**To:** Design
**Subject:** Kick-off, toilet shut-off kit

Plumbers and home owners need a complete water connection for a toilet: an angle stop valve that screws into the wall, a flexible hose to the tank, and a cover for the hole in the wall. We plan 200,000 kits a year.

**It must fit**
- The wall fitting, with a straight male 1/2-14 NPS inlet and at least 12 mm of thread, made up with sealant. The fitting's face is flush with the wall or up to 10 mm behind it. The hole is up to 50 mm across.
- Other makers' hoses: the valve's outlet is the standard 3/8 inch compression end, 9/16-24 UNEF.
- The tank's fill valve: a male 15/16-14 shank, with a mouth 15 to 18 mm across. This joint is tightened by hand, without twisting the hose.

**Size**
- Hose: 16 inch trade size, 390 to 420 mm over its nuts.
- Valve: at most 125 mm from inlet end to handle, open or shut. The handle turns inside a 65 mm circle.

**Duty**
- Cold, chlorinated mains water, for toilets only. Peaks reach 20 bar; wetted metal needs a factor of 3 on yield.
- At least 8 L/min with 0.4 bar across the whole kit.
- The valve stands open for years, then must shut against 20 bar with no more than 2 N m. People also throttle it, and any setting must stay.
- It survives 4 N m on the handle at either end of travel, and a 200 N sideways knock on the handle.
- Worn seals are replaced with the valve left in the wall.

We are a brass fittings maker with a small plastics shop. Our moulds have no unscrewing cores, and our lathes have no tool for cutting a groove into an end face.

The designer's answer:

## What 20 bar and a careless hand do

- The hose's 8 mm bore gives an end load of 50 mm² × 2 MPa = 100 N.
- A knock of 200 N on the open handle acts 91 mm from the wall fitting, if only 12 mm of thread is screwed in. That is 18 N m on the threaded nipple, and it loads the nipple far more than the water does.
- 4 N m on the handle must end in metal, not in a seal.

## Choosing the valve's layout

| Choice | Taken | Alternative | Why the alternative loses |
|---|---|---|---|
| Shutting | Soft washer on a screwed stem, 3 turns | Quarter-turn ball | It packs the whole flow range into a quarter turn, so it is harder to throttle finely |
| Shut stop | Metal rim round the washer | Washer alone | 4 N m gives about 1.8 kN, or some 20 MPa on an 88 mm² washer, which would squeeze into the bore |
| Body | Forging with its nipple | Turned from bar | The outlet reaches 25 mm from the axis and is 13 mm wide there, so it needs 52 mm bar, 82 mm long: 1.44 kg of brass |
| Stem seal | Rubber ring in a closed box | Packing set by the nut's tightness | The user would have to adjust it, and could overtighten it |
| Tank nut's thread | Cut after moulding | Moulded thread | We have no unscrewing core |

## A seat without a raised ring

Our lathes can't cut round a raised seat ring, so the seat is a flat land. Its 8.2 mm bore has an edge rounded to 0.4 mm.

The EPDM washer is 10.6 mm across and 3 mm thick, and stands 0.6 mm out of a pocket in the stem. The inner edge of its 1 mm bevel meets the rounded edge first and is squeezed by 0.55 mm, or 18%. Then the pocket's rim, 10.8 to 12.4 mm across, lands on the brass. The bevel ends 0.4 mm inside the pocket, so the rim doesn't pinch rubber.

With friction of 0.15, 4 N m gives 4000 / (0.2 + 1.1 + 0.9) = 1.8 kN. Over the rim's 29 mm² that is 62 MPa.

## A stem that holds its setting and can't come out

The stem has an M14 x 1.25 thread and rises 3.75 mm. Its lead angle is 1.7°, well below the friction angle, so water pressure can't turn it.

An 11 mm land runs in the packing. After three turns its 45° shoulder meets a cone inside the packing nut. At 4 N m this drags the nut round with about 1.8 N m, against the 10 N m that tightens it on the neck's rim.

The packing is 2.5 mm thick radially in a 2.1 mm gap, a squeeze of 16%. It fills 83% of its box, so the rubber has somewhere to go.

## Turning it by hand

The cross handle is 57 mm over its arms. It is chromed ABS, cored from below to walls near 2 mm. An acetal insert carries the fine spline and passes torque on through a hexagon, 13 mm across flats. The handle screw only keeps the handle on.

## Getting the hose's pull into metal

A ferrule with a 0.4 mm wall is crimped over the hose at each end. Its floor is closed into a groove in the brass insert, 0.45 mm deep behind a rib. The braid's 100 N therefore goes from ferrule to insert and doesn't hang on rubber.

Both nuts turn on their inserts with 0.5 mm of end play, so the hose needn't turn with them. A gasket seals at the valve. At the tank, a cone from 13.5 to 20 mm suits the varying mouths.

## Covering the hole

The flange is 63 mm across. A sleeve guides it on the 21 mm nipple, and four spring fingers hold it by friction. They grip less on the thread, whose crests are cut to 20.8 mm. No screw or loose clip is needed.

## Pieces, materials and processes

| Piece | Material | Process | What it asks of the shape |
|---|---|---|---|
| Body | Lead-free brass CW724R, chromed | Hot forged, turned at three ends | Parting through both axes, 3° draft, thread reliefs |
| Stem | Lead-free brass CW724R, chromed | Turned, spline hobbed | A neck under the spline for the hob |
| Packing nut, hose nut | Brass C360, chromed or nickel plated | Turned from hexagon bar | 23 and 17 mm across flats, thread reliefs |
| Hose inserts | Brass CW617N | Turned from bar | Walls of 0.7 mm or more |
| Flange | Stainless 304, 0.4 mm, polished | Blanked, drawn, slit | One thickness |
| Ferrules | Stainless 304, 0.4 mm | Deep drawn, pierced, crimped at assembly | Hole passes the insert's rib, then closes |
| Handle | ABS, chromed | Injection moulded | Cored arms, draft |
| Handle insert, backing washer | Acetal | Injection moulded | A flat for the gate |
| Toilet nut | Acetal | Injection moulded, then drilled and threaded | Ribs along the pull |
| Seat washer, packing, gasket, cone washer | EPDM | Compression moulded | Flash off the sealing faces |

**Bought:** EPDM hose with stainless braid (8 x 12 mm, by the metre), an M3 x 8 washer screw, and a W5/32 x 3/8 handle screw. Both screws have locking patches.

## Assembly

1. Fit the seat washer and its screw to the stem, grease the stem, and screw it into the body.
2. Add the backing washer and packing, and tighten the packing nut with 10 N m.
3. Fit insert, handle and handle screw. Test for leaks.
4. Pass each hose insert through its nut, push it into hose and ferrule, close the ferrule's nose and crimp.
5. Add gasket and cone washer, and test the hose.
6. Screw the hose on the outlet and slide the flange on the nipple.

To replace seals, the handle, insert and packing nut come off. The stem then unscrews with its washer, packing and backing washer.

## Check against the brief

| Target | Verdict |
|---|---|
| Inlet 1/2-14 NPS, 12 mm of thread | Met: 16 mm, of which 1.2 mm is the end chamfer |
| Fitting flush to 10 mm behind the wall | Met: 12 mm behind, with all the thread screwed in |
| Hole up to 50 mm | Met: 63 mm flange |
| Outlet 9/16-24 UNEF, 3/8 inch compression end | Met |
| Tank thread 15/16-14 | Met |
| Tank mouths of 15 to 18 mm, sealed by hand | Cone spans them; tightness to be tested |
| Hose not twisted | To be tested: both nuts swivel, but the cone washer rubs on the tank nut's floor |
| Hose 390 to 420 mm | Met: 410 mm |
| Valve 125 mm at most | Met: 106 mm shut, 110 mm open |
| Handle in a 65 mm circle | Met: 57 mm |
| Factor 3 on yield at 20 bar | Met: under the inlet thread, 2 MPa × 7.75 / 1.4 = 11 MPa, and in the neck, from the packing nut's 10 N m, about 3.2 kN / 90 mm² = 36 MPa, against about 200 MPa or more for forged CW724R |
| 8 L/min at 0.4 bar | To be tested. Estimate at 8 L/min: seat 13 kPa, two inserts 14, hose 5; 32 of the 40 kPa |
| Shut with 2 N m | To be tested. Estimate 0.8 N m, but 1.7 with the largest washer |
| Any setting stays | Met: 1.7° lead, against a friction angle of 8.5° at 0.15 |
| 4 N m at both ends | Metal stops hold: 62 MPa shut, against about 200; 1.8 N m on the nut open, against 10. Handle and its insert to be tested |
| 200 N knock | Nipple holds: 18.2 N m on a 292 mm³ section is 62 MPa, under a third of yield. Stem and handle to be tested |
| Seals replaced in the wall | Met: a 26 mm spanner on the body's hexagon holds it while the packing nut turns |
| Chlorinated water, years open | Not shown yet: EPDM seals and hose, acetal backing washer and CW617N inserts must be aged in it, then the valve shut at 20 bar |

**Trade-offs I accept, except the last**
- The largest seat washer is tight before the metal stop, so the hand feels rubber first.
- The flange's sleeve ends 1.5 mm from the wall, so a fitting that stands out further keeps the flange off it.
- The kit must not feed a drinking tap, but the valve's outlet takes a tap's hose just as well. CW617N holds about 2% of lead, eight times the 0.25% that lead-free brass may have. Body and stem are therefore CW724R, with at most 0.1%, which costs more and cuts more slowly. The hose inserts stay CW617N, because the toilet nut on their hose doesn't fit a tap.
- Acetal nuts tend to crack where the thread ends. The thread stops 3.5 mm above the floor and has a round root, but overtightening still needs a test. Until then I don't accept this one: if the nut cracks, its wall must grow before release.

design.py (build123d, millimetres) builds the pieces and their assembly, and ends with product, the parts list, where each made piece names the folder of its shop programs. Its other words: bodies: what moves as one, the first standing still; joins: how the copies of a body hold; joints: a tree, each at 0 in the pose drawn; holds_by: the pair that keeps a setting, or hand, or load; flexible: thin and springy; stops: copies that meet at the end of a range; order: each copy with the way it comes from, and how far; show: about six seconds of the product at work; stands: false if it is held, hung or bolted down; mounted: what a wall, door or bench holds; comes_out: pulls right out; yearly: how many are made in a year; spec: the ratings, loads, sizes and flows of such a product.

FILE: design.py
"""Toilet supply kit: multi-turn angle stop, wall flange and 16 inch braided hose."""
from math import cos, hypot, pi, radians, sin, sqrt, tan

from build123d import *


# The stop's axis is z, toward the handle; the outlet points along x at z = 0.
# Threads: major diameter, pitch
INCH = 25.4
WALL_D, WALL_P = 21, INCH / 14  # 1/2-14 NPS, male and straight, for the wall fitting; it is made up with sealant
OUTLET_D, OUTLET_P = 9 / 16 * INCH, INCH / 24  # 9/16-24 UNEF, the 3/8 inch compression size
TANK_D, TANK_P = 15 / 16 * INCH, INCH / 14  # 15/16-14 UNS, for the fill valve's shank
SCREW_D, SCREW_P = 3.97, INCH / 32  # W5/32
BIB_D, BIB_P = 3, 0.5  # the bib screw that holds the seat washer
DRIVE_D, DRIVE_P = 14, 1.25  # stem in body
NECK_D, NECK_P = 20, 1  # packing nut on body
ALLOWANCE, WALL_ALLOWANCE = 0.1, 0.2  # full-profile inserts cut the male threads so much under size, flanks and crests, for play and plating
RELIEF, ENTRY = 1.7, 0.2  # width of a thread relief; how far a female thread's entry chamfer reaches past its major diameter
NECK_ROOT = NECK_D - 1.4 * NECK_P
PLAY = 0.3  # on diameter, where a piece only passes through another
SEAT_SQUEEZE, PACKING_SQUEEZE, GASKET_SQUEEZE = 0.6, 0.2, 0.4  # the seals are drawn at their free size
STRETCH = 0.4  # on diameter, where a rubber ring sits on its stud
DRAFT, FORGE_DRAFT, DRILL_POINT = 1, 3, 140
BACKING_GATE_FLAT, INSERT_GATE_FLAT = 0.5, 1  # depth of the flats that keep a gate's vestige clear of the stuffing box and the handle's socket

# Body, in one piece with the nipple that goes into the wall
BARREL_D, BARREL_FLATS, BARREL_TOP, FORGE_R = 23.5, 20.5, 9.5, 1.5
HEX_AF, HEX_BOTTOM, HEX_TOP, HEX_CONE, HEX_CHAMFER = 25.5, -23.5, -11.5, 3.2, 1.2  # as forged, for a 26 mm spanner
NIPPLE_L, WALL_THREAD, WALL_CHAMFER, UNDERCUT_W, UNDERCUT_D = 41.5, 16, 1.2, 1.5, 20.4
NIPPLE_BORE, NIPPLE_DEPTH = 15.5, 51
BOSS_D, BOSS_END, BOSS_R, BLEND_R = 16, 13, 1.2, 4
OUTLET_END, OUTLET_THREAD, OUTLET_CHAMFER = 25, 8.5, 0.6
TUBE_D, TUBE_DEPTH, MOUTH_D = 9.6, 5, 12  # socket and 90 degree cone of a 3/8 inch compression end
MOUTH_DEPTH = (MOUTH_D - TUBE_D) / 2
NECK_TOP, CHAMFER = 17, 0.6
BOX_D, BOX_H, BOX_CHAMFER, BACKING_T = 15.2, 2.8, 0.3, 1  # the stuffing box, above the backing washer
CHAMBER_D, CHAMBER_TOP, SEAT_BORE, SEAT_R = 16, 4.3, 8.2, 0.4
SEAT_Z = -4.5  # the seat is a turned land with a rounded edge in place of a raised ring
INLET_END, BACKING_Z = HEX_BOTTOM - NIPPLE_L, NECK_TOP - BOX_H - BACKING_T

# Flange
FLANGE_D, FLANGE_Z, RIM_H, RIM_LEAN, RIM_R, FACE_SLOPE, LIP_R = 63, -49.5, 7.5, 10, 5, 18.5, 1.6
FLANGE_T, SLEEVE_D, SLEEVE_END = 0.4, 21.2, 1.5  # the centre is drawn in to a sleeve, which guides the flange on the nipple
FINGER_W, FINGER_ROOT, FINGER_GRIP, FINGER_PAD, SLIT_W = 3.5, 11.5, 0.15, 1.8, 1  # four spring fingers in the sleeve

# Stem and its seals
STEM_D = 9.5
TURNS, LAND_D = 3, 11  # the land runs in the packing, and its shoulder is the open stop
WASHER_D, WASHER_T, RIM_D, POCKET_D = 10.6, 3, 12.4, 10.8  # the seat washer lies in a pocket with a rim round it
WASHER_BEVEL = 1
BIB_L, BIB_HEAD_D, BIB_HEAD_H, BIB_NIP, BIB_THREAD, BIB_DEPTH = 8, 5.6, 2.4, 0.3, 6.5, 8.5
PACKING_T, STEP_D, STEP_TIP_D = 1.4, 13, 12.2
MODULE, TEETH, SPLINE_L, SPLINE_PLAY = 0.4, 21, 5.7, 0.05
SPLINE_NECK, SPLINE_RELIEF = 7.3, 5  # a neck under the spline, where the hob runs out
SCREW_DRILL, SCREW_DEPTH = 3.2, 11.5
STROKE = TURNS * DRIVE_P
WASHER_Z = SEAT_Z - SEAT_SQUEEZE
POCKET_Z = WASHER_Z + WASHER_T
FOOT_TOP, FOOT_BOTTOM = BACKING_Z - PLAY - STROKE, CHAMBER_TOP - STROKE

# Packing nut: its floor is screwed down on the neck's rim with 10 N m, which shuts the stuffing box and locks the nut
GLAND_AF, GLAND_Z, GLAND_H, DOME_FOOT, DOME_D, DOME_H = 23, 10.5, 9.5, 20, 12, 2
GLAND_RELIEF_D = 20.4
GLAND_DEPTH = NECK_TOP - GLAND_Z

# Handle: four arms alike
HANDLE_Z, HANDLE_H, CROWN, EDGE_R, LOW_EDGE_R = 28.5, 11.5, 2.2, 2.4, 0.8
SPAN, TIP_W, ROOT_W, ARM_R, TIP_LEAN, SIDE_LEAN = 57, 8, 14, 2.8, 9, 3
HUB_D, HUB_END_D, HUB_DROP = 23, 17.5, 2.5
HANDLE_PARTING = LOW_EDGE_R
HANDLE_WALL, INSERT_AF, INSERT_PLAY, SCREW_L, SCREW_SINK = 2, 13, 0.1, 9.5, 1.2
SCREW_HEAD_D, SCREW_HEAD_H = 9.4, 2.5
SCREW_Z = HANDLE_Z + HANDLE_H - SCREW_SINK
STEM_TOP = SCREW_Z - HANDLE_WALL
SHANK_TOP = STEM_TOP - SPLINE_L - SPLINE_RELIEF
INSERT_H = STEM_TOP - SHANK_TOP - 2 * INSERT_PLAY

# Hose and couplings
HOSE_D, HOSE_BORE = 12, 8
HOSE_BENDS = [(140, -4), (700, 6.5), (340, 20.5), (660, 11.2)]  # radius, angle
STRANDS, WEAVE_DEPTH = 12, 0.22  # strands each way; a strand's wires are one flat band
FERRULE_D, FERRULE_L, FERRULE_R = 13, 17.5, 1.2
FERRULE_T, FERRULE_HOLE = 0.4, 9.2  # the hole as pierced, before the crimp closes it
CRIMP_D, CRIMP_FROM, CRIMP_TO, CRIMP_RAMP, JAWS, JAW_MARK = 11.6, 4, 10.2, 1, 8, 0.6
TAIL_L, TAIL_D, TAIL_TIP_D, TAIL_BORE, BARBS, BARB_H = 16, 8, 7.8, 6.2, 5, 0.3
LOCK_D, LOCK_W, LOCK_RIB_D = 8.2, 0.6, 9.1  # the groove and rib that the ferrule's floor is closed into
COLLAR_D, COLLAR_T, SWIVEL_D, SWIVEL_PLAY, NOSE_D, NOSE_L = 12.8, 1.2, 10, 0.5, 8, 4
NUT_AF, NUT_H = 17, 10.8
NUT_FLOOR, NUT_ROOM, GASKET_T = 1.5, 14.7, 2
CUP_D, CUP_H, CUP_R, RIBS, RIB_W, RIB_H, RIB_L = 30, 20.5, 1.5, 6, 5, 1.5, 18
CUP_FLOOR, CUP_RUN_OUT, CONE_D, CONE_TIP_D, CONE_H, CONE_BASE = 3, 3.5, 20, 13.5, 9.5, 4.5
CUP_CORE, CUP_ENTRY = 21.9, 1  # the least minor diameter of 15/16-14 UNS, at the floor, and the depth of the entry chamfer
CUP_ROOT_R, CUP_ALLOWANCE = 0.2, 0.1  # the thread is cut, with a round root just over size, in place of being moulded on a core that unscrews
CUP_PARTING = RIB_L - RIB_W / 2
FERRULE_X = OUTLET_END + GASKET_T - GASKET_SQUEEZE + COLLAR_T + NUT_FLOOR + SWIVEL_PLAY

SLOPE, HANDLE_TURN, GLAND_TURN, NUT_TURN, CUP_TURN = 38, -20, -10, 10, -10

ALONG_OUTLET = Plane(origin=(0, 0, 0), x_dir=(0, 0, 1), z_dir=(0, 1, 0))
ON_FLOOR = (Align.CENTER, Align.CENTER, Align.MIN)


def half_section(*points, plane=Plane.XZ):
    """The half section of a round piece, from (diameter, height) points."""
    with BuildSketch(plane) as sketch:
        Polygon(*[(d / 2, z) for d, z in points], align=None)
    return sketch.sketch


def corners(across_flats):
    return across_flats / cos(radians(30))


def lean(height, angle):
    return height * tan(radians(angle))


def drill_cone(d, inner=0):
    """How deep a drill's point runs on, from its full diameter to an inner one."""
    return lean((d - inner) / 2, 90 - DRILL_POINT / 2)


def forged_form():
    """The faces of the body that stay as forged; the dies part on the plane of the two axes."""
    side, tip = HEX_AF / 2, corners(HEX_AF) / 2
    edge, foot = side - lean(tip / 2, FORGE_DRAFT), HEX_TOP - HEX_CONE
    with BuildPart() as form:
        # wrench hexagon, drafted from the parting line
        with BuildSketch(Plane.XY.offset(HEX_BOTTOM)) as hexagon:
            Polygon((side, 0), (edge, tip / 2), (0, tip), (-edge, tip / 2), (-side, 0), (-edge, -tip / 2), (0, -tip), (edge, -tip / 2), align=None)
            fillet(hexagon.vertices().filter_by(lambda v: abs(v.Y) > 1), FORGE_R)
        extrude(amount=HEX_TOP - HEX_BOTTOM)
        revolve(half_section((0, HEX_BOTTOM), (HEX_AF - 1, HEX_BOTTOM), (2 * tip, HEX_BOTTOM + HEX_CHAMFER), (2 * tip, foot),
                             (BARREL_FLATS - 0.5, HEX_TOP), (0, HEX_TOP)), Axis.Z, mode=Mode.INTERSECT)
        # barrel with two flats, and the outlet's boss
        with BuildSketch(Plane.XY.offset(foot)) as barrel:
            Circle(BARREL_D / 2)
            Rectangle(2 * BARREL_D, BARREL_FLATS, mode=Mode.INTERSECT)
            fillet(barrel.vertices().filter_by(lambda v: abs(v.Y) > 1), FORGE_R)
        extrude(amount=BARREL_TOP - foot)
        with BuildSketch(Plane.YZ):
            Circle(BOSS_D / 2)
        extrude(amount=BOSS_END)
        fillet(form.edges(Select.NEW), BOSS_R)
        revolve(half_section((NECK_D, BARREL_TOP), (NECK_D + 7, BARREL_TOP - 1.5), (NECK_D + 7, BARREL_TOP)), Axis.Z, mode=Mode.SUBTRACT)
    return form.part


NECK = [(NECK_D - 2 * CHAMFER, NECK_TOP), (NECK_D, NECK_TOP - CHAMFER)]
BLEND_END = BOSS_END + sqrt(BLEND_R ** 2 - (BLEND_R - (BOSS_D - OUTLET_D) / 2) ** 2)
OUTLET = [(OUTLET_D - 2 * OUTLET_CHAMFER, OUTLET_END), (OUTLET_D, OUTLET_END - OUTLET_CHAMFER), (OUTLET_D, BLEND_END)]
WALL_END = [(WALL_D - 2 * WALL_CHAMFER, INLET_END), (WALL_D, INLET_END + WALL_CHAMFER)]
BOX = [(BOX_D + BOX_CHAMFER, NECK_TOP), (BOX_D, NECK_TOP - BOX_CHAMFER), (BOX_D, BACKING_Z)]


def make_body():
    floor, socket_end, undercut = INLET_END + NIPPLE_DEPTH, OUTLET_END - TUBE_DEPTH, HEX_BOTTOM - UNDERCUT_W
    with BuildPart() as body:
        add(forged_form())
        # threaded neck, nipple and outlet
        revolve(half_section((0, NECK_TOP), *NECK, (NECK_D, BARREL_TOP + RELIEF), (NECK_ROOT, BARREL_TOP + RELIEF), (NECK_ROOT, BARREL_TOP), (0, BARREL_TOP)), Axis.Z)
        revolve(half_section((0, INLET_END), *WALL_END, (WALL_D, undercut), (UNDERCUT_D, undercut), (UNDERCUT_D, HEX_BOTTOM), (0, HEX_BOTTOM)), Axis.Z)
        with BuildSketch(ALONG_OUTLET):
            with BuildLine():
                side = Polyline(*[(d / 2, x) for d, x in ((BOSS_D, BOSS_END), (0, BOSS_END), (0, OUTLET_END), *OUTLET)])
                TangentArc(side @ 1, side @ 0, tangent=side % 1)
            make_face()
        revolve(axis=Axis.X)
        # stuffing box, drive thread, chamber, seat and inlet
        revolve(half_section((0, NECK_TOP), *BOX, (DRIVE_D, BACKING_Z), (DRIVE_D, CHAMBER_TOP), (CHAMBER_D, CHAMBER_TOP), (CHAMBER_D, SEAT_Z), (SEAT_BORE, SEAT_Z),
                             (SEAT_BORE, floor + drill_cone(NIPPLE_BORE, SEAT_BORE)), (NIPPLE_BORE, floor), (NIPPLE_BORE, INLET_END), (0, INLET_END)),
                Axis.Z, mode=Mode.SUBTRACT)
        fillet(body.edges().filter_by(GeomType.CIRCLE).filter_by_position(Axis.Z, SEAT_Z - 0.01, SEAT_Z + 0.01).sort_by(SortBy.RADIUS)[0], SEAT_R)
        # side port
        revolve(half_section((0, OUTLET_END), (MOUTH_D, OUTLET_END), (TUBE_D, OUTLET_END - MOUTH_DEPTH), (TUBE_D, socket_end),
                             (SEAT_BORE, socket_end - drill_cone(TUBE_D, SEAT_BORE)), (SEAT_BORE, 0), (0, 0), plane=ALONG_OUTLET), Axis.X, mode=Mode.SUBTRACT)
    return body.part


SHOULDER = FLANGE_D - 2 * lean(RIM_H, RIM_LEAN), RIM_H
LIP = SLEEVE_D, RIM_H + lean((SHOULDER[0] - SLEEVE_D) / 2, FACE_SLOPE)
FLANGE_H = LIP[1] - lean(LIP_R, 45 + FACE_SLOPE / 2) + LIP_R
SLEEVE = [(SLEEVE_D, -2)]
FINGER = [(SLEEVE_D, FINGER_ROOT), *[(WALL_D - 2 * FINGER_GRIP, z) for z in (SLEEVE_END + FINGER_PAD, -2)]]


def dish(centre, inset=0.0):
    """All that lies under the flange's outer skin, or under its inner skin one thickness further in; centre is the skin's way down the hole."""
    with BuildPart() as solid:
        with BuildSketch(Plane.XZ) as outline:
            Polygon(*[(d / 2, z) for d, z in ((FLANGE_D + 2 * lean(2, RIM_LEAN), -2), SHOULDER, LIP, *centre)], align=None)
            for (d, z), radius in ((SHOULDER, RIM_R), (LIP, LIP_R)):
                fillet(outline.vertices().sort_by_distance((d / 2, z))[0], radius)
            if inset:
                offset(amount=-inset)
        revolve(axis=Axis.Z)
    return solid.part


def finger_lanes(width):
    """Two bands across the sleeve, square to each other, up to the fingers' roots."""
    with BuildPart() as lanes:
        with PolarLocations(0, 2, angular_range=180):
            Box(SLEEVE_D + 4, width, FINGER_ROOT, align=ON_FLOOR)
    return lanes.part


def make_flange():
    """z = 0 is the rim that meets the wall. The fingers are drawn free. Sprung out by the nipple, each bears on its knee and lifts its tip,
    so that it slides either way; its pad bridges the thread's crests."""
    with BuildPart() as fingers:
        add(dish(FINGER))
        add(dish(FINGER, FLANGE_T), mode=Mode.SUBTRACT)
        add(finger_lanes(FINGER_W), mode=Mode.INTERSECT)
    with BuildPart() as flange:
        add(dish(SLEEVE))
        add(dish(SLEEVE, FLANGE_T), mode=Mode.SUBTRACT)
        add(finger_lanes(FINGER_W + 2 * SLIT_W), mode=Mode.SUBTRACT)
        add(fingers.part)
        split(bisect_by=Plane.XY)
        Cylinder(SLEEVE_D / 2 + 1, SLEEVE_END, align=ON_FLOOR, mode=Mode.SUBTRACT)
    return flange.part


def spline(z, play=0.0, root=1.3):
    """The outline of the stem's spline at height z; a flank is the tooth's half width at root, pitch circle and tip."""
    pitch_r = MODULE * TEETH / 2
    flank = [(pitch_r + rise * MODULE + play, half * MODULE + play) for rise, half in ((-root, 0.8), (0, 0.78), (1, 0.35))]
    tooth = [(r, -half) for r, half in flank] + flank[::-1]
    with BuildSketch(Plane.XY.offset(z)) as outline:
        Polygon(*[Vector(p).rotate(Axis.Z, 360 * n / TEETH) for n in range(TEETH) for p in tooth], align=None)
    return outline.sketch


SPLINE_D = MODULE * (TEETH + 2)
SPLINE_END = [(SPLINE_D - 2 * CHAMFER, STEM_TOP), (SPLINE_D, STEM_TOP - CHAMFER)]
SHANK = [(STEM_D, SHANK_TOP), (STEM_D, NECK_TOP + (LAND_D - STEM_D) / 2), (LAND_D, NECK_TOP), (LAND_D, FOOT_TOP)]
FOOT = [(RIM_D, FOOT_TOP), (DRIVE_D, FOOT_TOP - lean((DRIVE_D - RIM_D) / 2, 30)), (DRIVE_D, FOOT_BOTTOM + 1), (RIM_D, FOOT_BOTTOM)]


def make_stem():
    """Drawn shut, in the body's frame: the rim round the washer stands on the seat's land."""
    with BuildPart() as stem:
        revolve(half_section((0, STEM_TOP), (SPLINE_NECK, STEM_TOP), (SPLINE_NECK, SHANK_TOP), *SHANK, *FOOT, (RIM_D, SEAT_Z),
                             (POCKET_D, SEAT_Z), (POCKET_D, POCKET_Z), (0, POCKET_Z)), Axis.Z)
        extrude(spline(STEM_TOP), -SPLINE_L)
        revolve(half_section(*SPLINE_END, (STEM_D, STEM_TOP - CHAMFER), (STEM_D, STEM_TOP)), Axis.Z, mode=Mode.SUBTRACT)
        with Locations((0, 0, STEM_TOP)):
            CounterBoreHole(SCREW_DRILL / 2, SCREW_D / 2, SCREW_L, SCREW_DEPTH)
        with Locations(Plane((0, 0, POCKET_Z), z_dir=(0, 0, -1))):
            CounterBoreHole((BIB_D - BIB_P) / 2, BIB_D / 2, BIB_THREAD, BIB_DEPTH)
    return stem.part


def ring(outside, bore, thickness, gate_flat=0.0):
    with BuildPart() as washer:
        with BuildSketch():
            Circle(outside / 2)
            Circle(bore / 2, mode=Mode.SUBTRACT)
            if gate_flat:
                split(bisect_by=Plane.YZ.offset(outside / 2 - gate_flat), keep=Keep.BOTTOM)
        extrude(amount=thickness)
    return washer.part


def make_seat_washer():
    """z = 0 faces the seat. The bevel seals on the seat's edge and ends inside the pocket, so that the rim pinches no rubber against the land."""
    with BuildPart() as washer:
        revolve(half_section((BIB_D, 0), (WASHER_D - 2 * WASHER_BEVEL, 0), (WASHER_D, WASHER_BEVEL), (WASHER_D, WASHER_T), (BIB_D, WASHER_T)), Axis.Z)
    return washer.part


def make_backing_washer():
    return ring(BOX_D - PLAY, LAND_D + PLAY, BACKING_T, BACKING_GATE_FLAT)


def make_packing():
    """z = 0 lies under the nut's floor, and the step stands on the backing washer. It is squeezed between the box's wall and the stem's land."""
    bore, rim, tip = LAND_D - 2 * PACKING_SQUEEZE, BOX_D + 2 * PACKING_SQUEEZE, BOX_H + PACKING_SQUEEZE
    with BuildPart() as packing:
        revolve(half_section((bore, 0), (rim, 0), (rim, PACKING_T - BOX_CHAMFER), (rim - 2 * BOX_CHAMFER, PACKING_T), (STEP_D, PACKING_T), (STEP_TIP_D, tip), (bore, tip)), Axis.Z)
    return packing.part


def nut_chamfer(across_flats, face, inward):
    """The 30 degree chamfer that takes off a hexagon's corners, from the end face at that height."""
    land, tip = across_flats - 0.5, corners(across_flats) + 0.5
    return [(land, face), (tip, face + inward * lean((tip - land) / 2, 30))]


def hexagon_blank(across_flats, height):
    with BuildPart() as blank:
        with BuildSketch():
            RegularPolygon(across_flats / 2, 6, major_radius=False)
        extrude(amount=height)
        revolve(half_section((0, 0), *nut_chamfer(across_flats, 0, 1), *reversed(nut_chamfer(across_flats, height, -1)), (0, height)), Axis.Z, mode=Mode.INTERSECT)
    return blank.part


def nut_bore(d, depth, relief_d):
    """A nut's thread from its chamfered mouth at z = 0, with the relief at its floor."""
    return [(d + 2 * ENTRY, 0), (d, ENTRY), (d, depth - RELIEF), (relief_d, depth - RELIEF), (relief_d, depth)]


DOME = [(DOME_D, GLAND_H + DOME_H), (DOME_FOOT, GLAND_H)]
# the land's shoulder rises in this bore, and meets the cone at its end
BACK_SEAT = [(LAND_D + PLAY, GLAND_DEPTH), (LAND_D + PLAY, GLAND_DEPTH + STROKE - PLAY / 2), (STEM_D + PLAY, GLAND_DEPTH + STROKE + (LAND_D - STEM_D - PLAY) / 2)]


def make_packing_nut():
    top = GLAND_H + DOME_H
    with BuildPart() as nut:
        add(hexagon_blank(GLAND_AF, GLAND_H))
        revolve(half_section((0, top), *DOME, (0, GLAND_H)), Axis.Z)
        revolve(half_section((0, 0), *nut_bore(NECK_D, GLAND_DEPTH, GLAND_RELIEF_D), *BACK_SEAT, (STEM_D + PLAY, top), (0, top)), Axis.Z, mode=Mode.SUBTRACT)
    return nut.part


def make_handle_insert():
    """One corner of the hexagon is flattened for the gate; the insert goes into its socket any of six ways."""
    with BuildPart() as insert:
        with BuildSketch():
            RegularPolygon(INSERT_AF / 2, 6, major_radius=False, rotation=30)
            split(bisect_by=Plane.ZX.offset(corners(INSERT_AF) / 2 - INSERT_GATE_FLAT), keep=Keep.BOTTOM)
        extrude(amount=INSERT_H, taper=DRAFT)
        loft([spline(0, SPLINE_PLAY + lean(INSERT_H, DRAFT / 2), root=1), spline(INSERT_H, SPLINE_PLAY, root=1)], mode=Mode.SUBTRACT)
    return insert.part


def cross(z, inset=0.0):
    """The handle's four arms in plan at height z, inset from their outer faces."""
    side = lean(z, SIDE_LEAN) + inset
    tip, half_tip, root = SPAN / 2 - lean(z, TIP_LEAN) - inset, TIP_W / 2 - side, ROOT_W / 2 - side
    with BuildSketch(Plane.XY.offset(z)) as plan:
        Polygon(*[Vector(p).rotate(Axis.Z, 90 * n) for n in range(4) for p in ((tip, -half_tip), (tip, half_tip), (root, root))], align=None)
        fillet(plan.vertices(), ARM_R - inset)
    return plan.sketch


def crown(inset=0.0):
    """All that lies under the handle's shallow dome."""
    top = HANDLE_H - inset
    return half_section((0, 0), (SPAN + 4, 0), (SPAN + 4, top - CROWN), (SCREW_HEAD_D, top), (0, top))

def make_handle():
    """z = 0 is the arms' lower face; the arms are cored from below."""
    boss = HUB_END_D / 2 + LOW_EDGE_R
    with BuildPart() as pockets:
        loft([cross(0, HANDLE_WALL), cross(HANDLE_H, HANDLE_WALL)])
        revolve(crown(HANDLE_WALL), Axis.Z, mode=Mode.INTERSECT)
        Cone(boss, boss + lean(HANDLE_H, DRAFT), HANDLE_H, align=ON_FLOOR, mode=Mode.SUBTRACT)
    with BuildPart() as handle:
        loft([cross(0), cross(HANDLE_H + 1)])
        revolve(crown(), Axis.Z, mode=Mode.INTERSECT)
        top_edge = handle.edges().filter_by(lambda e: all(v.Z > 0.1 and hypot(v.X, v.Y) > SCREW_HEAD_D / 2 + 1 for v in e.vertices()))
        fillet(top_edge, EDGE_R)
        fillet(handle.edges().group_by(Axis.Z)[0], LOW_EDGE_R)
        # hub: it stands below the arms, and shows as a facet in each corner between them
        revolve(half_section((0, -HUB_DROP), (HUB_END_D, -HUB_DROP), (2 * boss, 0), (HUB_D - 2 * LOW_EDGE_R, 0), (HUB_D, HANDLE_PARTING),
                             (HUB_END_D, HANDLE_H - CROWN), (0, HANDLE_H - CROWN)), Axis.Z)
        add(pockets.part, mode=Mode.SUBTRACT)
        # hexagon socket for the insert, and the screw's seat
        depth = STEM_TOP - HANDLE_Z + HUB_DROP
        with BuildSketch(Plane.XY.offset(-HUB_DROP)):
            RegularPolygon(INSERT_AF / 2 + INSERT_PLAY + lean(SHANK_TOP - HANDLE_Z + HUB_DROP, DRAFT), 6, major_radius=False, rotation=30)
        extrude(amount=depth, taper=DRAFT, mode=Mode.SUBTRACT)
        with Locations((0, 0, HANDLE_H)):
            CounterBoreHole(SCREW_D / 2 + PLAY, SCREW_HEAD_D / 2 + PLAY, SCREW_SINK)
    return handle.part


def make_screw(d, length, head_d, head_h, rim_h):
    """A domed head with a cross recess; z = 0 is the face that bears."""
    with BuildPart() as screw:
        with BuildSketch(Plane.XZ):
            with BuildLine():
                Polyline((0, head_h), (0, -length), (d / 2, -length), (d / 2, 0), (head_d / 2, 0), (head_d / 2, rim_h))
                TangentArc((0, head_h), (head_d / 2, rim_h), tangent=(1, 0))
            make_face()
        revolve(axis=Axis.Z)
        for plane in (Plane.XZ, Plane.YZ):
            with BuildSketch(plane):
                Polygon((-0.15 * d, 0), (0.15 * d, 0), (0.6 * d, head_h), (-0.6 * d, head_h), align=None)
            extrude(amount=0.11 * d, both=True, mode=Mode.SUBTRACT)
    return screw.part


def make_handle_screw():
    return make_screw(SCREW_D, SCREW_L, SCREW_HEAD_D, SCREW_HEAD_H, 0.6)


def make_washer_screw():
    return make_screw(BIB_D, BIB_L, BIB_HEAD_D, BIB_HEAD_H, 1.1)


def hose_path():
    """The hose's centre line; it is straight inside the ferrules."""
    with BuildLine(Plane.XZ) as path:
        last = Line((0, 0), (FERRULE_L, 0))
        for radius, angle in HOSE_BENDS:
            last = JernArc(last @ 1, last % 1, radius, -angle)
        PolarLine(last @ 1, FERRULE_L, direction=last % 1)
    return path.wire()


def across(path, distance):
    return Plane(path @ (distance / path.length), x_dir=(0, 1, 0), z_dir=path % (distance / path.length))


def make_hose():
    """Liner and braid as sold, necked under the crimps; the strands cross at 45 degrees in a herringbone."""
    path, crimped = hose_path(), CRIMP_D - 2 * FERRULE_T + 0.4
    end = [(0, crimped, 0), (CRIMP_TO - FERRULE_R, crimped, 0), (CRIMP_TO + CRIMP_RAMP - FERRULE_R, HOSE_D, 0)]
    pitch = pi * HOSE_D / STRANDS
    strand = [(0, HOSE_D - 2 * WEAVE_DEPTH), (0.3 * pitch, HOSE_D), (0.7 * pitch, HOSE_D)]
    count = int((path.length - 2 * end[-1][0]) / pitch) - 1
    weave = [(path.length / 2 + (n - count / 2) * pitch + at, d, pitch / 2) for n in range(count) for at, d in strand]
    rings = []
    for at, d, slant in end + weave + [(path.length - at, d, 0) for at, d, _ in reversed(end)]:
        planes = across(path, at + slant), across(path, at - slant)
        rings.append([planes[n % 2].from_local_coords(Vector(d / 2, 0).rotate(Axis.Z, 360 * n / STRANDS)) for n in range(STRANDS)])
    braid = [Face(Wire.make_polygon(facet)) for a, b in zip(rings, rings[1:]) for n in range(0, STRANDS, 2) for side in (n - 1, n + 1)
             for facet in ((a[side], a[n], b[side]), (a[n], b[n], b[side]))]
    mouths = [Wire.make_circle(HOSE_BORE / 2, across(path, at)) for at in (0, path.length)]
    cuts = [Face(Wire.make_polygon(rim), [mouth]) for rim, mouth in zip((rings[0], rings[-1]), mouths)]
    return Solid(Shell([*braid, *cuts, *Shell.sweep(mouths[0], path).faces()]))


def cup(length, inset=0.0):
    """All that lies inside a ferrule's outer skin before its waist is crimped, or inside its inner skin one thickness further in."""
    with BuildPart() as solid:
        with Locations((0, 0, inset)):
            Cylinder(FERRULE_D / 2 - inset, length - inset, align=ON_FLOOR)
        fillet(solid.edges().sort_by(Axis.Z)[0], FERRULE_R - inset)
    return solid.part


def waist(inset=0.0):
    """The room that the crimping jaws take."""
    full, crimp = FERRULE_D - 2 * inset, CRIMP_D - 2 * inset
    return half_section((full, CRIMP_FROM - CRIMP_RAMP), (crimp, CRIMP_FROM), (crimp, CRIMP_TO), (full, CRIMP_TO + CRIMP_RAMP))


def make_ferrule():
    """Drawn crimped, with the ridges that rise between the jaws; z = 0 is the closed end."""
    with BuildPart() as inside:
        add(cup(FERRULE_L, FERRULE_T))
        revolve(waist(FERRULE_T), Axis.Z, mode=Mode.SUBTRACT)
    with BuildPart() as ferrule:
        add(cup(FERRULE_L))
        revolve(waist(), Axis.Z, mode=Mode.SUBTRACT)
        with Locations((0, 0, CRIMP_FROM - CRIMP_RAMP)), PolarLocations(CRIMP_D / 2 - 0.1, JAWS):
            Cylinder(JAW_MARK / 2, CRIMP_TO - CRIMP_FROM + 2 * CRIMP_RAMP, align=ON_FLOOR)
        add(inside.part, mode=Mode.SUBTRACT)
        Cylinder(LOCK_D / 2, 4 * FERRULE_T, mode=Mode.SUBTRACT)
    return ferrule.part


# Hose inserts: z = 0 is the shoulder that meets the ferrule; the barbed tail points to +z
BARB_PITCH = (TAIL_L - CRIMP_FROM) / BARBS
TAIL = [(TAIL_TIP_D, TAIL_L),
        *[p for n in range(1, BARBS + 1) for p in ((TAIL_D + 2 * BARB_H, TAIL_L - n * BARB_PITCH + BARB_H), (TAIL_D, TAIL_L - n * BARB_PITCH))],
        (TAIL_D, FERRULE_R), (LOCK_RIB_D, FERRULE_R), (LOCK_RIB_D, LOCK_W)]
VALVE_COLLAR, TANK_COLLAR = -SWIVEL_PLAY - NUT_FLOOR, -SWIVEL_PLAY - CUP_FLOOR
VALVE_TIP, TANK_TIP = VALVE_COLLAR - COLLAR_T - NOSE_L, TANK_COLLAR - CONE_H - 1.5
VALVE_NOSE = [(NOSE_D - 0.4, VALVE_TIP), (NOSE_D, VALVE_TIP + 0.5)]
TANK_NOSE = [(NOSE_D, TANK_TIP), (SWIVEL_D, TANK_TIP + 1.2), (SWIVEL_D, TANK_COLLAR - CONE_H), (NOSE_D, TANK_COLLAR - CONE_H)]


def hose_insert(collar, nose):
    """The ferrule's floor is locked behind the rib, so that the braid pulls on metal. The nut turns between ferrule and collar; the seal sits on the nose."""
    with BuildPart() as insert:
        revolve(half_section((TAIL_BORE, TAIL_L), *TAIL, (LOCK_D, LOCK_W), (LOCK_D, 0), (SWIVEL_D, 0), (SWIVEL_D, collar), (COLLAR_D, collar),
                             (COLLAR_D, collar - COLLAR_T), (NOSE_D, collar - COLLAR_T), *reversed(nose), (TAIL_BORE, nose[0][1])), Axis.Z)
    return insert.part


def make_valve_insert():
    return hose_insert(VALVE_COLLAR, VALVE_NOSE)


def make_tank_insert():
    return hose_insert(TANK_COLLAR, TANK_NOSE)


def make_hose_nut():
    depth = NUT_H - NUT_FLOOR
    with BuildPart() as nut:
        add(hexagon_blank(NUT_AF, NUT_H))
        revolve(half_section((0, 0), *nut_bore(OUTLET_D, depth, NUT_ROOM), (SWIVEL_D + PLAY, depth), (SWIVEL_D + PLAY, NUT_H), (0, NUT_H)), Axis.Z, mode=Mode.SUBTRACT)
    return nut.part


def make_gasket():
    """z = 0 lies on the insert's collar; the cone seals in the outlet's mouth."""
    bore, top = NOSE_D - STRETCH, GASKET_T + MOUTH_DEPTH
    with BuildPart() as gasket:
        revolve(half_section((bore, 0), (COLLAR_D, 0), (COLLAR_D, GASKET_T), (MOUTH_D, GASKET_T), (TUBE_D, top), (bore, top)), Axis.Z)
    return gasket.part


def make_toilet_nut(machined=True):
    """z = 0 is the closed end. The thread runs out clear of the floor; without hole and thread it is the moulding."""
    with BuildPart() as rib:
        Cone(RIB_W / 2 - lean(CUP_PARTING, DRAFT), RIB_W / 2, CUP_PARTING, align=(Align.CENTER, Align.CENTER, Align.MAX))
        fillet(rib.edges().sort_by(Axis.Z)[0], RIB_W / 2 - 0.5)
        Sphere(RIB_W / 2, arc_size1=0, align=ON_FLOOR)
    with BuildPart() as nut:
        revolve(half_section((0, 0), (CUP_D - 2 * lean(CUP_PARTING, DRAFT), 0), (CUP_D, CUP_PARTING),
                             (CUP_D - 2 * lean(CUP_H - CUP_PARTING, DRAFT), CUP_H), (0, CUP_H)), Axis.Z)
        fillet(nut.edges().filter_by(GeomType.CIRCLE).sort_by(Axis.Z)[0], CUP_R)
        fillet(nut.edges().filter_by(GeomType.CIRCLE).sort_by(Axis.Z)[-1], CUP_R / 2)
        with Locations((0, 0, CUP_PARTING)), PolarLocations(CUP_D / 2 + RIB_H - RIB_W / 2, RIBS):
            add(rib.part.rotate(Axis.Z, 180))
        mouth = CUP_CORE + 2 * lean(CUP_H - CUP_FLOOR, DRAFT / 2), CUP_H - CUP_ENTRY
        revolve(half_section((0, CUP_FLOOR), (CUP_CORE, CUP_FLOOR), mouth, (TANK_D + 2 * ENTRY, CUP_H), (0, CUP_H)), Axis.Z, mode=Mode.SUBTRACT)
        fillet(nut.edges(Select.LAST).filter_by(GeomType.CIRCLE).sort_by(Axis.Z)[0], CUP_R * 2 / 3)
        if machined:
            with Locations((0, 0, CUP_H)):
                CounterBoreHole((SWIVEL_D + PLAY) / 2, TANK_D / 2, CUP_H - CUP_FLOOR - CUP_RUN_OUT)
    return nut.part


def make_cone_washer():
    """z = 0 lies on the toilet nut's floor; the cone seals in the mouth of the fill valve's shank."""
    bore, recess = NOSE_D - 2 * STRETCH, COLLAR_D - STRETCH
    with BuildPart() as washer:
        revolve(half_section((recess, 0), (CONE_D, 0), (CONE_D, CONE_BASE), (CONE_TIP_D, CONE_H), (bore, CONE_H), (bore, COLLAR_T), (recess, COLLAR_T)), Axis.Z)
    return washer.part


# Frames: the stop, its stem, the two ferrules with z into the hose, and the toilet nut
STOP = Pos(0, 0, FLANGE_D / 2 * cos(radians(SLOPE)) - FLANGE_Z * sin(radians(SLOPE))) * Rot(0, SLOPE - 90, 0)
STEM = STOP * Rot(0, 0, HANDLE_TURN)
HOSE = STOP * Pos(FERRULE_X + FERRULE_R, 0, 0)
NEAR = STOP * Plane.YZ.offset(FERRULE_X).location
FAR = HOSE * across(hose_path(), hose_path().length).location * Pos(0, 0, FERRULE_R) * Rot(180, 0, 0)
CUP = FAR * Pos(0, 0, -SWIVEL_PLAY) * Rot(180, 0, 0)

if __name__ == "__main__":
    ferrule = make_ferrule()
    assembly = Compound(children=[
        STOP * make_body(),  # Body-1
        STOP * Pos(0, 0, FLANGE_Z) * make_flange(),  # Flange-1
        STEM * make_stem(),  # Stem-1
        STEM * Pos(0, 0, WASHER_Z) * make_seat_washer(),  # Seat washer-1
        STEM * Pos(0, 0, WASHER_Z + BIB_NIP) * Rot(180, 0, 0) * make_washer_screw(),  # Washer screw-1
        STOP * Pos(0, 0, BACKING_Z) * make_backing_washer(),  # Backing washer-1
        STOP * Pos(0, 0, NECK_TOP) * Rot(180, 0, 0) * make_packing(),  # Packing-1
        STOP * Pos(0, 0, GLAND_Z) * Rot(0, 0, GLAND_TURN) * make_packing_nut(),  # Packing nut-1
        STEM * Pos(0, 0, SHANK_TOP) * make_handle_insert(),  # Handle insert-1
        STEM * Pos(0, 0, HANDLE_Z) * make_handle(),  # Handle-1
        STEM * Pos(0, 0, SCREW_Z) * make_handle_screw(),  # Handle screw-1
        HOSE * make_hose(),  # Hose-1
        NEAR * ferrule,  # Ferrule-1
        FAR * ferrule,  # Ferrule-2
        NEAR * make_valve_insert(),  # Valve insert-1
        NEAR * Pos(0, 0, -SWIVEL_PLAY - NUT_H) * Rot(0, 0, NUT_TURN) * make_hose_nut(),  # Hose nut-1
        NEAR * Pos(0, 0, VALVE_COLLAR - COLLAR_T) * Rot(180, 0, 0) * make_gasket(),  # Gasket-1
        FAR * make_tank_insert(),  # Tank insert-1
        CUP * Rot(0, 0, CUP_TURN) * make_toilet_nut(),  # Toilet nut-1
        CUP * Pos(0, 0, CUP_FLOOR) * make_cone_washer(),  # Cone washer-1
    ])


def point(frame, *local):
    return list((frame * Pos(*local)).position)


def way(frame, *local):
    return list(Vector(point(frame, *local)) - frame.position)


def made(name, material, finish, **more):
    return {name: {"folder": name.lower().replace(" ", "_"), "material": material, "finish": finish, **more}}


def thread(male, d, pitch, start, end, axis=(0, 0, 1)):
    return {"male": male, "d": d, "pitch": pitch, "from": [start * a for a in axis], "to": [end * a for a in axis]}


UP, DOWN, OUT, TO_TANK = way(STOP, 0, 0, 1), way(STOP, 0, 0, -1), way(STOP, 1, 0, 0), way(CUP, 0, 0, 1)
OPEN = 360 * TURNS
FLANGE_BACK, FLANGE_OFF = FLANGE_Z + FLANGE_H - HEX_BOTTOM, FLANGE_Z + FLANGE_H - INLET_END

product = {
    "name": "Angle stop with braided toilet supply hose and wall flange",
    "yearly": 200000,
    "pieces": {
        **made("Body", "brass CW724R", "chrome", threads=[  # lead-free, as the outlet also takes a tap's hose
            thread(True, NECK_D, NECK_P, NECK_TOP, BARREL_TOP + RELIEF),
            thread(False, DRIVE_D, DRIVE_P, BACKING_Z, CHAMBER_TOP),
            thread(True, WALL_D, WALL_P, INLET_END, INLET_END + WALL_THREAD),
            thread(True, OUTLET_D, OUTLET_P, OUTLET_END, OUTLET_END - OUTLET_THREAD, (1, 0, 0))]),
        **made("Flange", "stainless steel 304", "polished stainless steel", flexible=True),  # only its four fingers flex
        **made("Stem", "brass CW724R", "chrome", threads=[
            thread(True, DRIVE_D, DRIVE_P, FOOT_TOP, FOOT_BOTTOM), thread(False, SCREW_D, SCREW_P, STEM_TOP, STEM_TOP - SCREW_L),
            thread(False, BIB_D, BIB_P, POCKET_Z, POCKET_Z + BIB_THREAD)]),
        **made("Seat washer", "rubber EPDM", "black rubber"),
        "Washer screw": {"bought": "ISO7045 M3x8", "material": "stainless steel 304", "finish": "stainless steel"},  # with a nylon locking patch
        **made("Backing washer", "acetal (POM)", "white plastic"),
        **made("Packing", "rubber EPDM", "black rubber"),
        **made("Packing nut", "brass C360", "chrome", threads=[thread(False, NECK_D, NECK_P, 0, GLAND_DEPTH - RELIEF)]),
        **made("Handle insert", "acetal (POM)", "white plastic"),
        **made("Handle", "ABS", "chrome"),
        "Handle screw": {"bought": "truss head screw W5/32 x 3/8, cross recess, with a nylon locking patch", "material": "stainless steel 304", "finish": "stainless steel",
                         "threads": [thread(True, SCREW_D, SCREW_P, 0, -SCREW_L)]},
        "Hose": {"bought": "EPDM hose with stainless braid, 8 x 12, 20 bar, by the metre", "material": "rubber EPDM", "finish": "stainless steel",
                 "flexible": True, "grams": 45},
        **made("Ferrule", "stainless steel 304", "stainless steel", set=True),
        **made("Valve insert", "brass CW617N", "brass"),
        **made("Hose nut", "brass C360", "nickel", threads=[thread(False, OUTLET_D, OUTLET_P, 0, NUT_H - NUT_FLOOR - RELIEF)]),
        **made("Gasket", "rubber EPDM", "black rubber"),
        **made("Tank insert", "brass CW617N", "brass"),
        **made("Toilet nut", "acetal (POM)", "#a4a6ad plastic", threads=[thread(False, TANK_D, TANK_P, CUP_H, CUP_FLOOR + CUP_RUN_OUT)]),
        **made("Cone washer", "rubber EPDM", "black rubber"),
    },
    "bodies": {"stop": ["Body-1"], "stem": ["Stem-1", "Seat washer-1", "Washer screw-1", "Handle insert-1", "Handle-1", "Handle screw-1"],
               "flange": ["Flange-1"], "toilet nut": ["Toilet nut-1"]},
    "joins": [["Ferrule-1", "Hose-1", "crimp"], ["Valve insert-1", "Hose-1", "crimp"], ["Ferrule-1", "Valve insert-1", "crimp"],
              ["Ferrule-2", "Hose-1", "crimp"], ["Tank insert-1", "Hose-1", "crimp"], ["Ferrule-2", "Tank insert-1", "crimp"]],
    "joints": [
        {"name": "handle", "type": "screw", "on": "stop", "moves": "stem", "at": point(STOP, 0, 0, 0), "axis": UP, "pitch": DRIVE_P, "range": [0, OPEN],
         "holds_by": ["Packing-1", "Stem-1"]},
        # the flange is pushed along the nipple to the wall; it can also be turned on it
        {"name": "flange", "type": "slide", "on": "stop", "moves": "flange", "at": point(STOP, 0, 0, FLANGE_Z), "axis": DOWN, "range": [FLANGE_BACK, FLANGE_OFF],
         "comes_out": True, "holds_by": ["Flange-1", "Body-1"]},
        # the toilet nut turns freely until it is screwed on the fill valve, which is no part of the kit
        {"name": "swivel", "type": "hinge", "on": "stop", "moves": "toilet nut", "at": point(CUP, 0, 0, 0), "axis": TO_TANK}],
    "stops": [{"joint": "handle", "at": 0, "between": ["Stem-1", "Body-1"]},
              {"joint": "handle", "at": OPEN, "between": ["Stem-1", "Packing nut-1"]},
              {"joint": "flange", "at": FLANGE_BACK, "between": ["Flange-1", "Body-1"]}],
    "order": [
        {"put": ["Body-1"]},
        # thread and land are greased with silicone before the stem goes in
        {"group": "stem", "steps": [{"put": ["Stem-1"]}, *[{"put": [copy], "from": DOWN, "travel": 10} for copy in ("Seat washer-1", "Washer screw-1")]]},
        *[{"put": [copy], "from": UP, "travel": 30} for copy in ("@stem", "Backing washer-1", "Packing-1", "Packing nut-1", "Handle insert-1", "Handle-1", "Handle screw-1")],
        {"group": "valve end", "steps": [{"put": ["Valve insert-1"]}, {"put": ["Hose nut-1"], "from": OUT, "travel": 30}]},
        {"group": "tank end", "steps": [{"put": ["Tank insert-1"]}, {"put": ["Toilet nut-1"], "from": way(CUP, 0, 0, -1), "travel": 45}]},
        # each ferrule goes on plain; once its insert is in, its nose is pressed flat into the groove and its waist is crimped
        {"group": "hose", "steps": [
            {"put": ["Hose-1"]},
            *[{"put": [copy], "from": way(STOP, -1, 0, 0), "travel": 25} for copy in ("Ferrule-1", "@valve end", "Gasket-1")],
            *[{"put": [copy], "from": TO_TANK, "travel": 25} for copy in ("Ferrule-2", "@tank end", "Cone washer-1")]]},
        {"put": ["@hose"], "from": OUT, "travel": 15},
        {"put": ["Flange-1"], "from": DOWN, "travel": 35}],
    "show": [{"move": {"flange": -10}, "seconds": 0.7}, {"move": {"flange": 0, "swivel": 360}, "seconds": 1.3},
             {"move": {"handle": OPEN}, "seconds": 2}, {"move": {"handle": 0}, "seconds": 2}],
    "stands": False,
    "mounted": ["Body-1"],
    "spec": {
        "mates": [["Body-1", "NPS 1/2"], ["Toilet nut-1", "15/16-14"]],
        # the peak pressure, a hand's full torque and a knock on the handle
        "loads": [*[{"in": copy, "bar": 20} for copy in ("Body-1", "Packing nut-1", "Valve insert-1", "Tank insert-1", "Toilet nut-1")],
                  {"joint": "handle", "newton_metres": 4}, {"on": "Handle-1", "newtons": 200, "way": OUT, "at": point(STOP, 0, 0, HANDLE_Z + HANDLE_H / 2)}],
        "flows": [{"of": "water", "bar": 20, "in": point(STOP, 0, 0, INLET_END + 10), "out": point(FAR, 0, 0, TANK_COLLAR),
                   "open": {"handle": OPEN}, "shut": {"handle": 0}, "bore": 6}]},
}
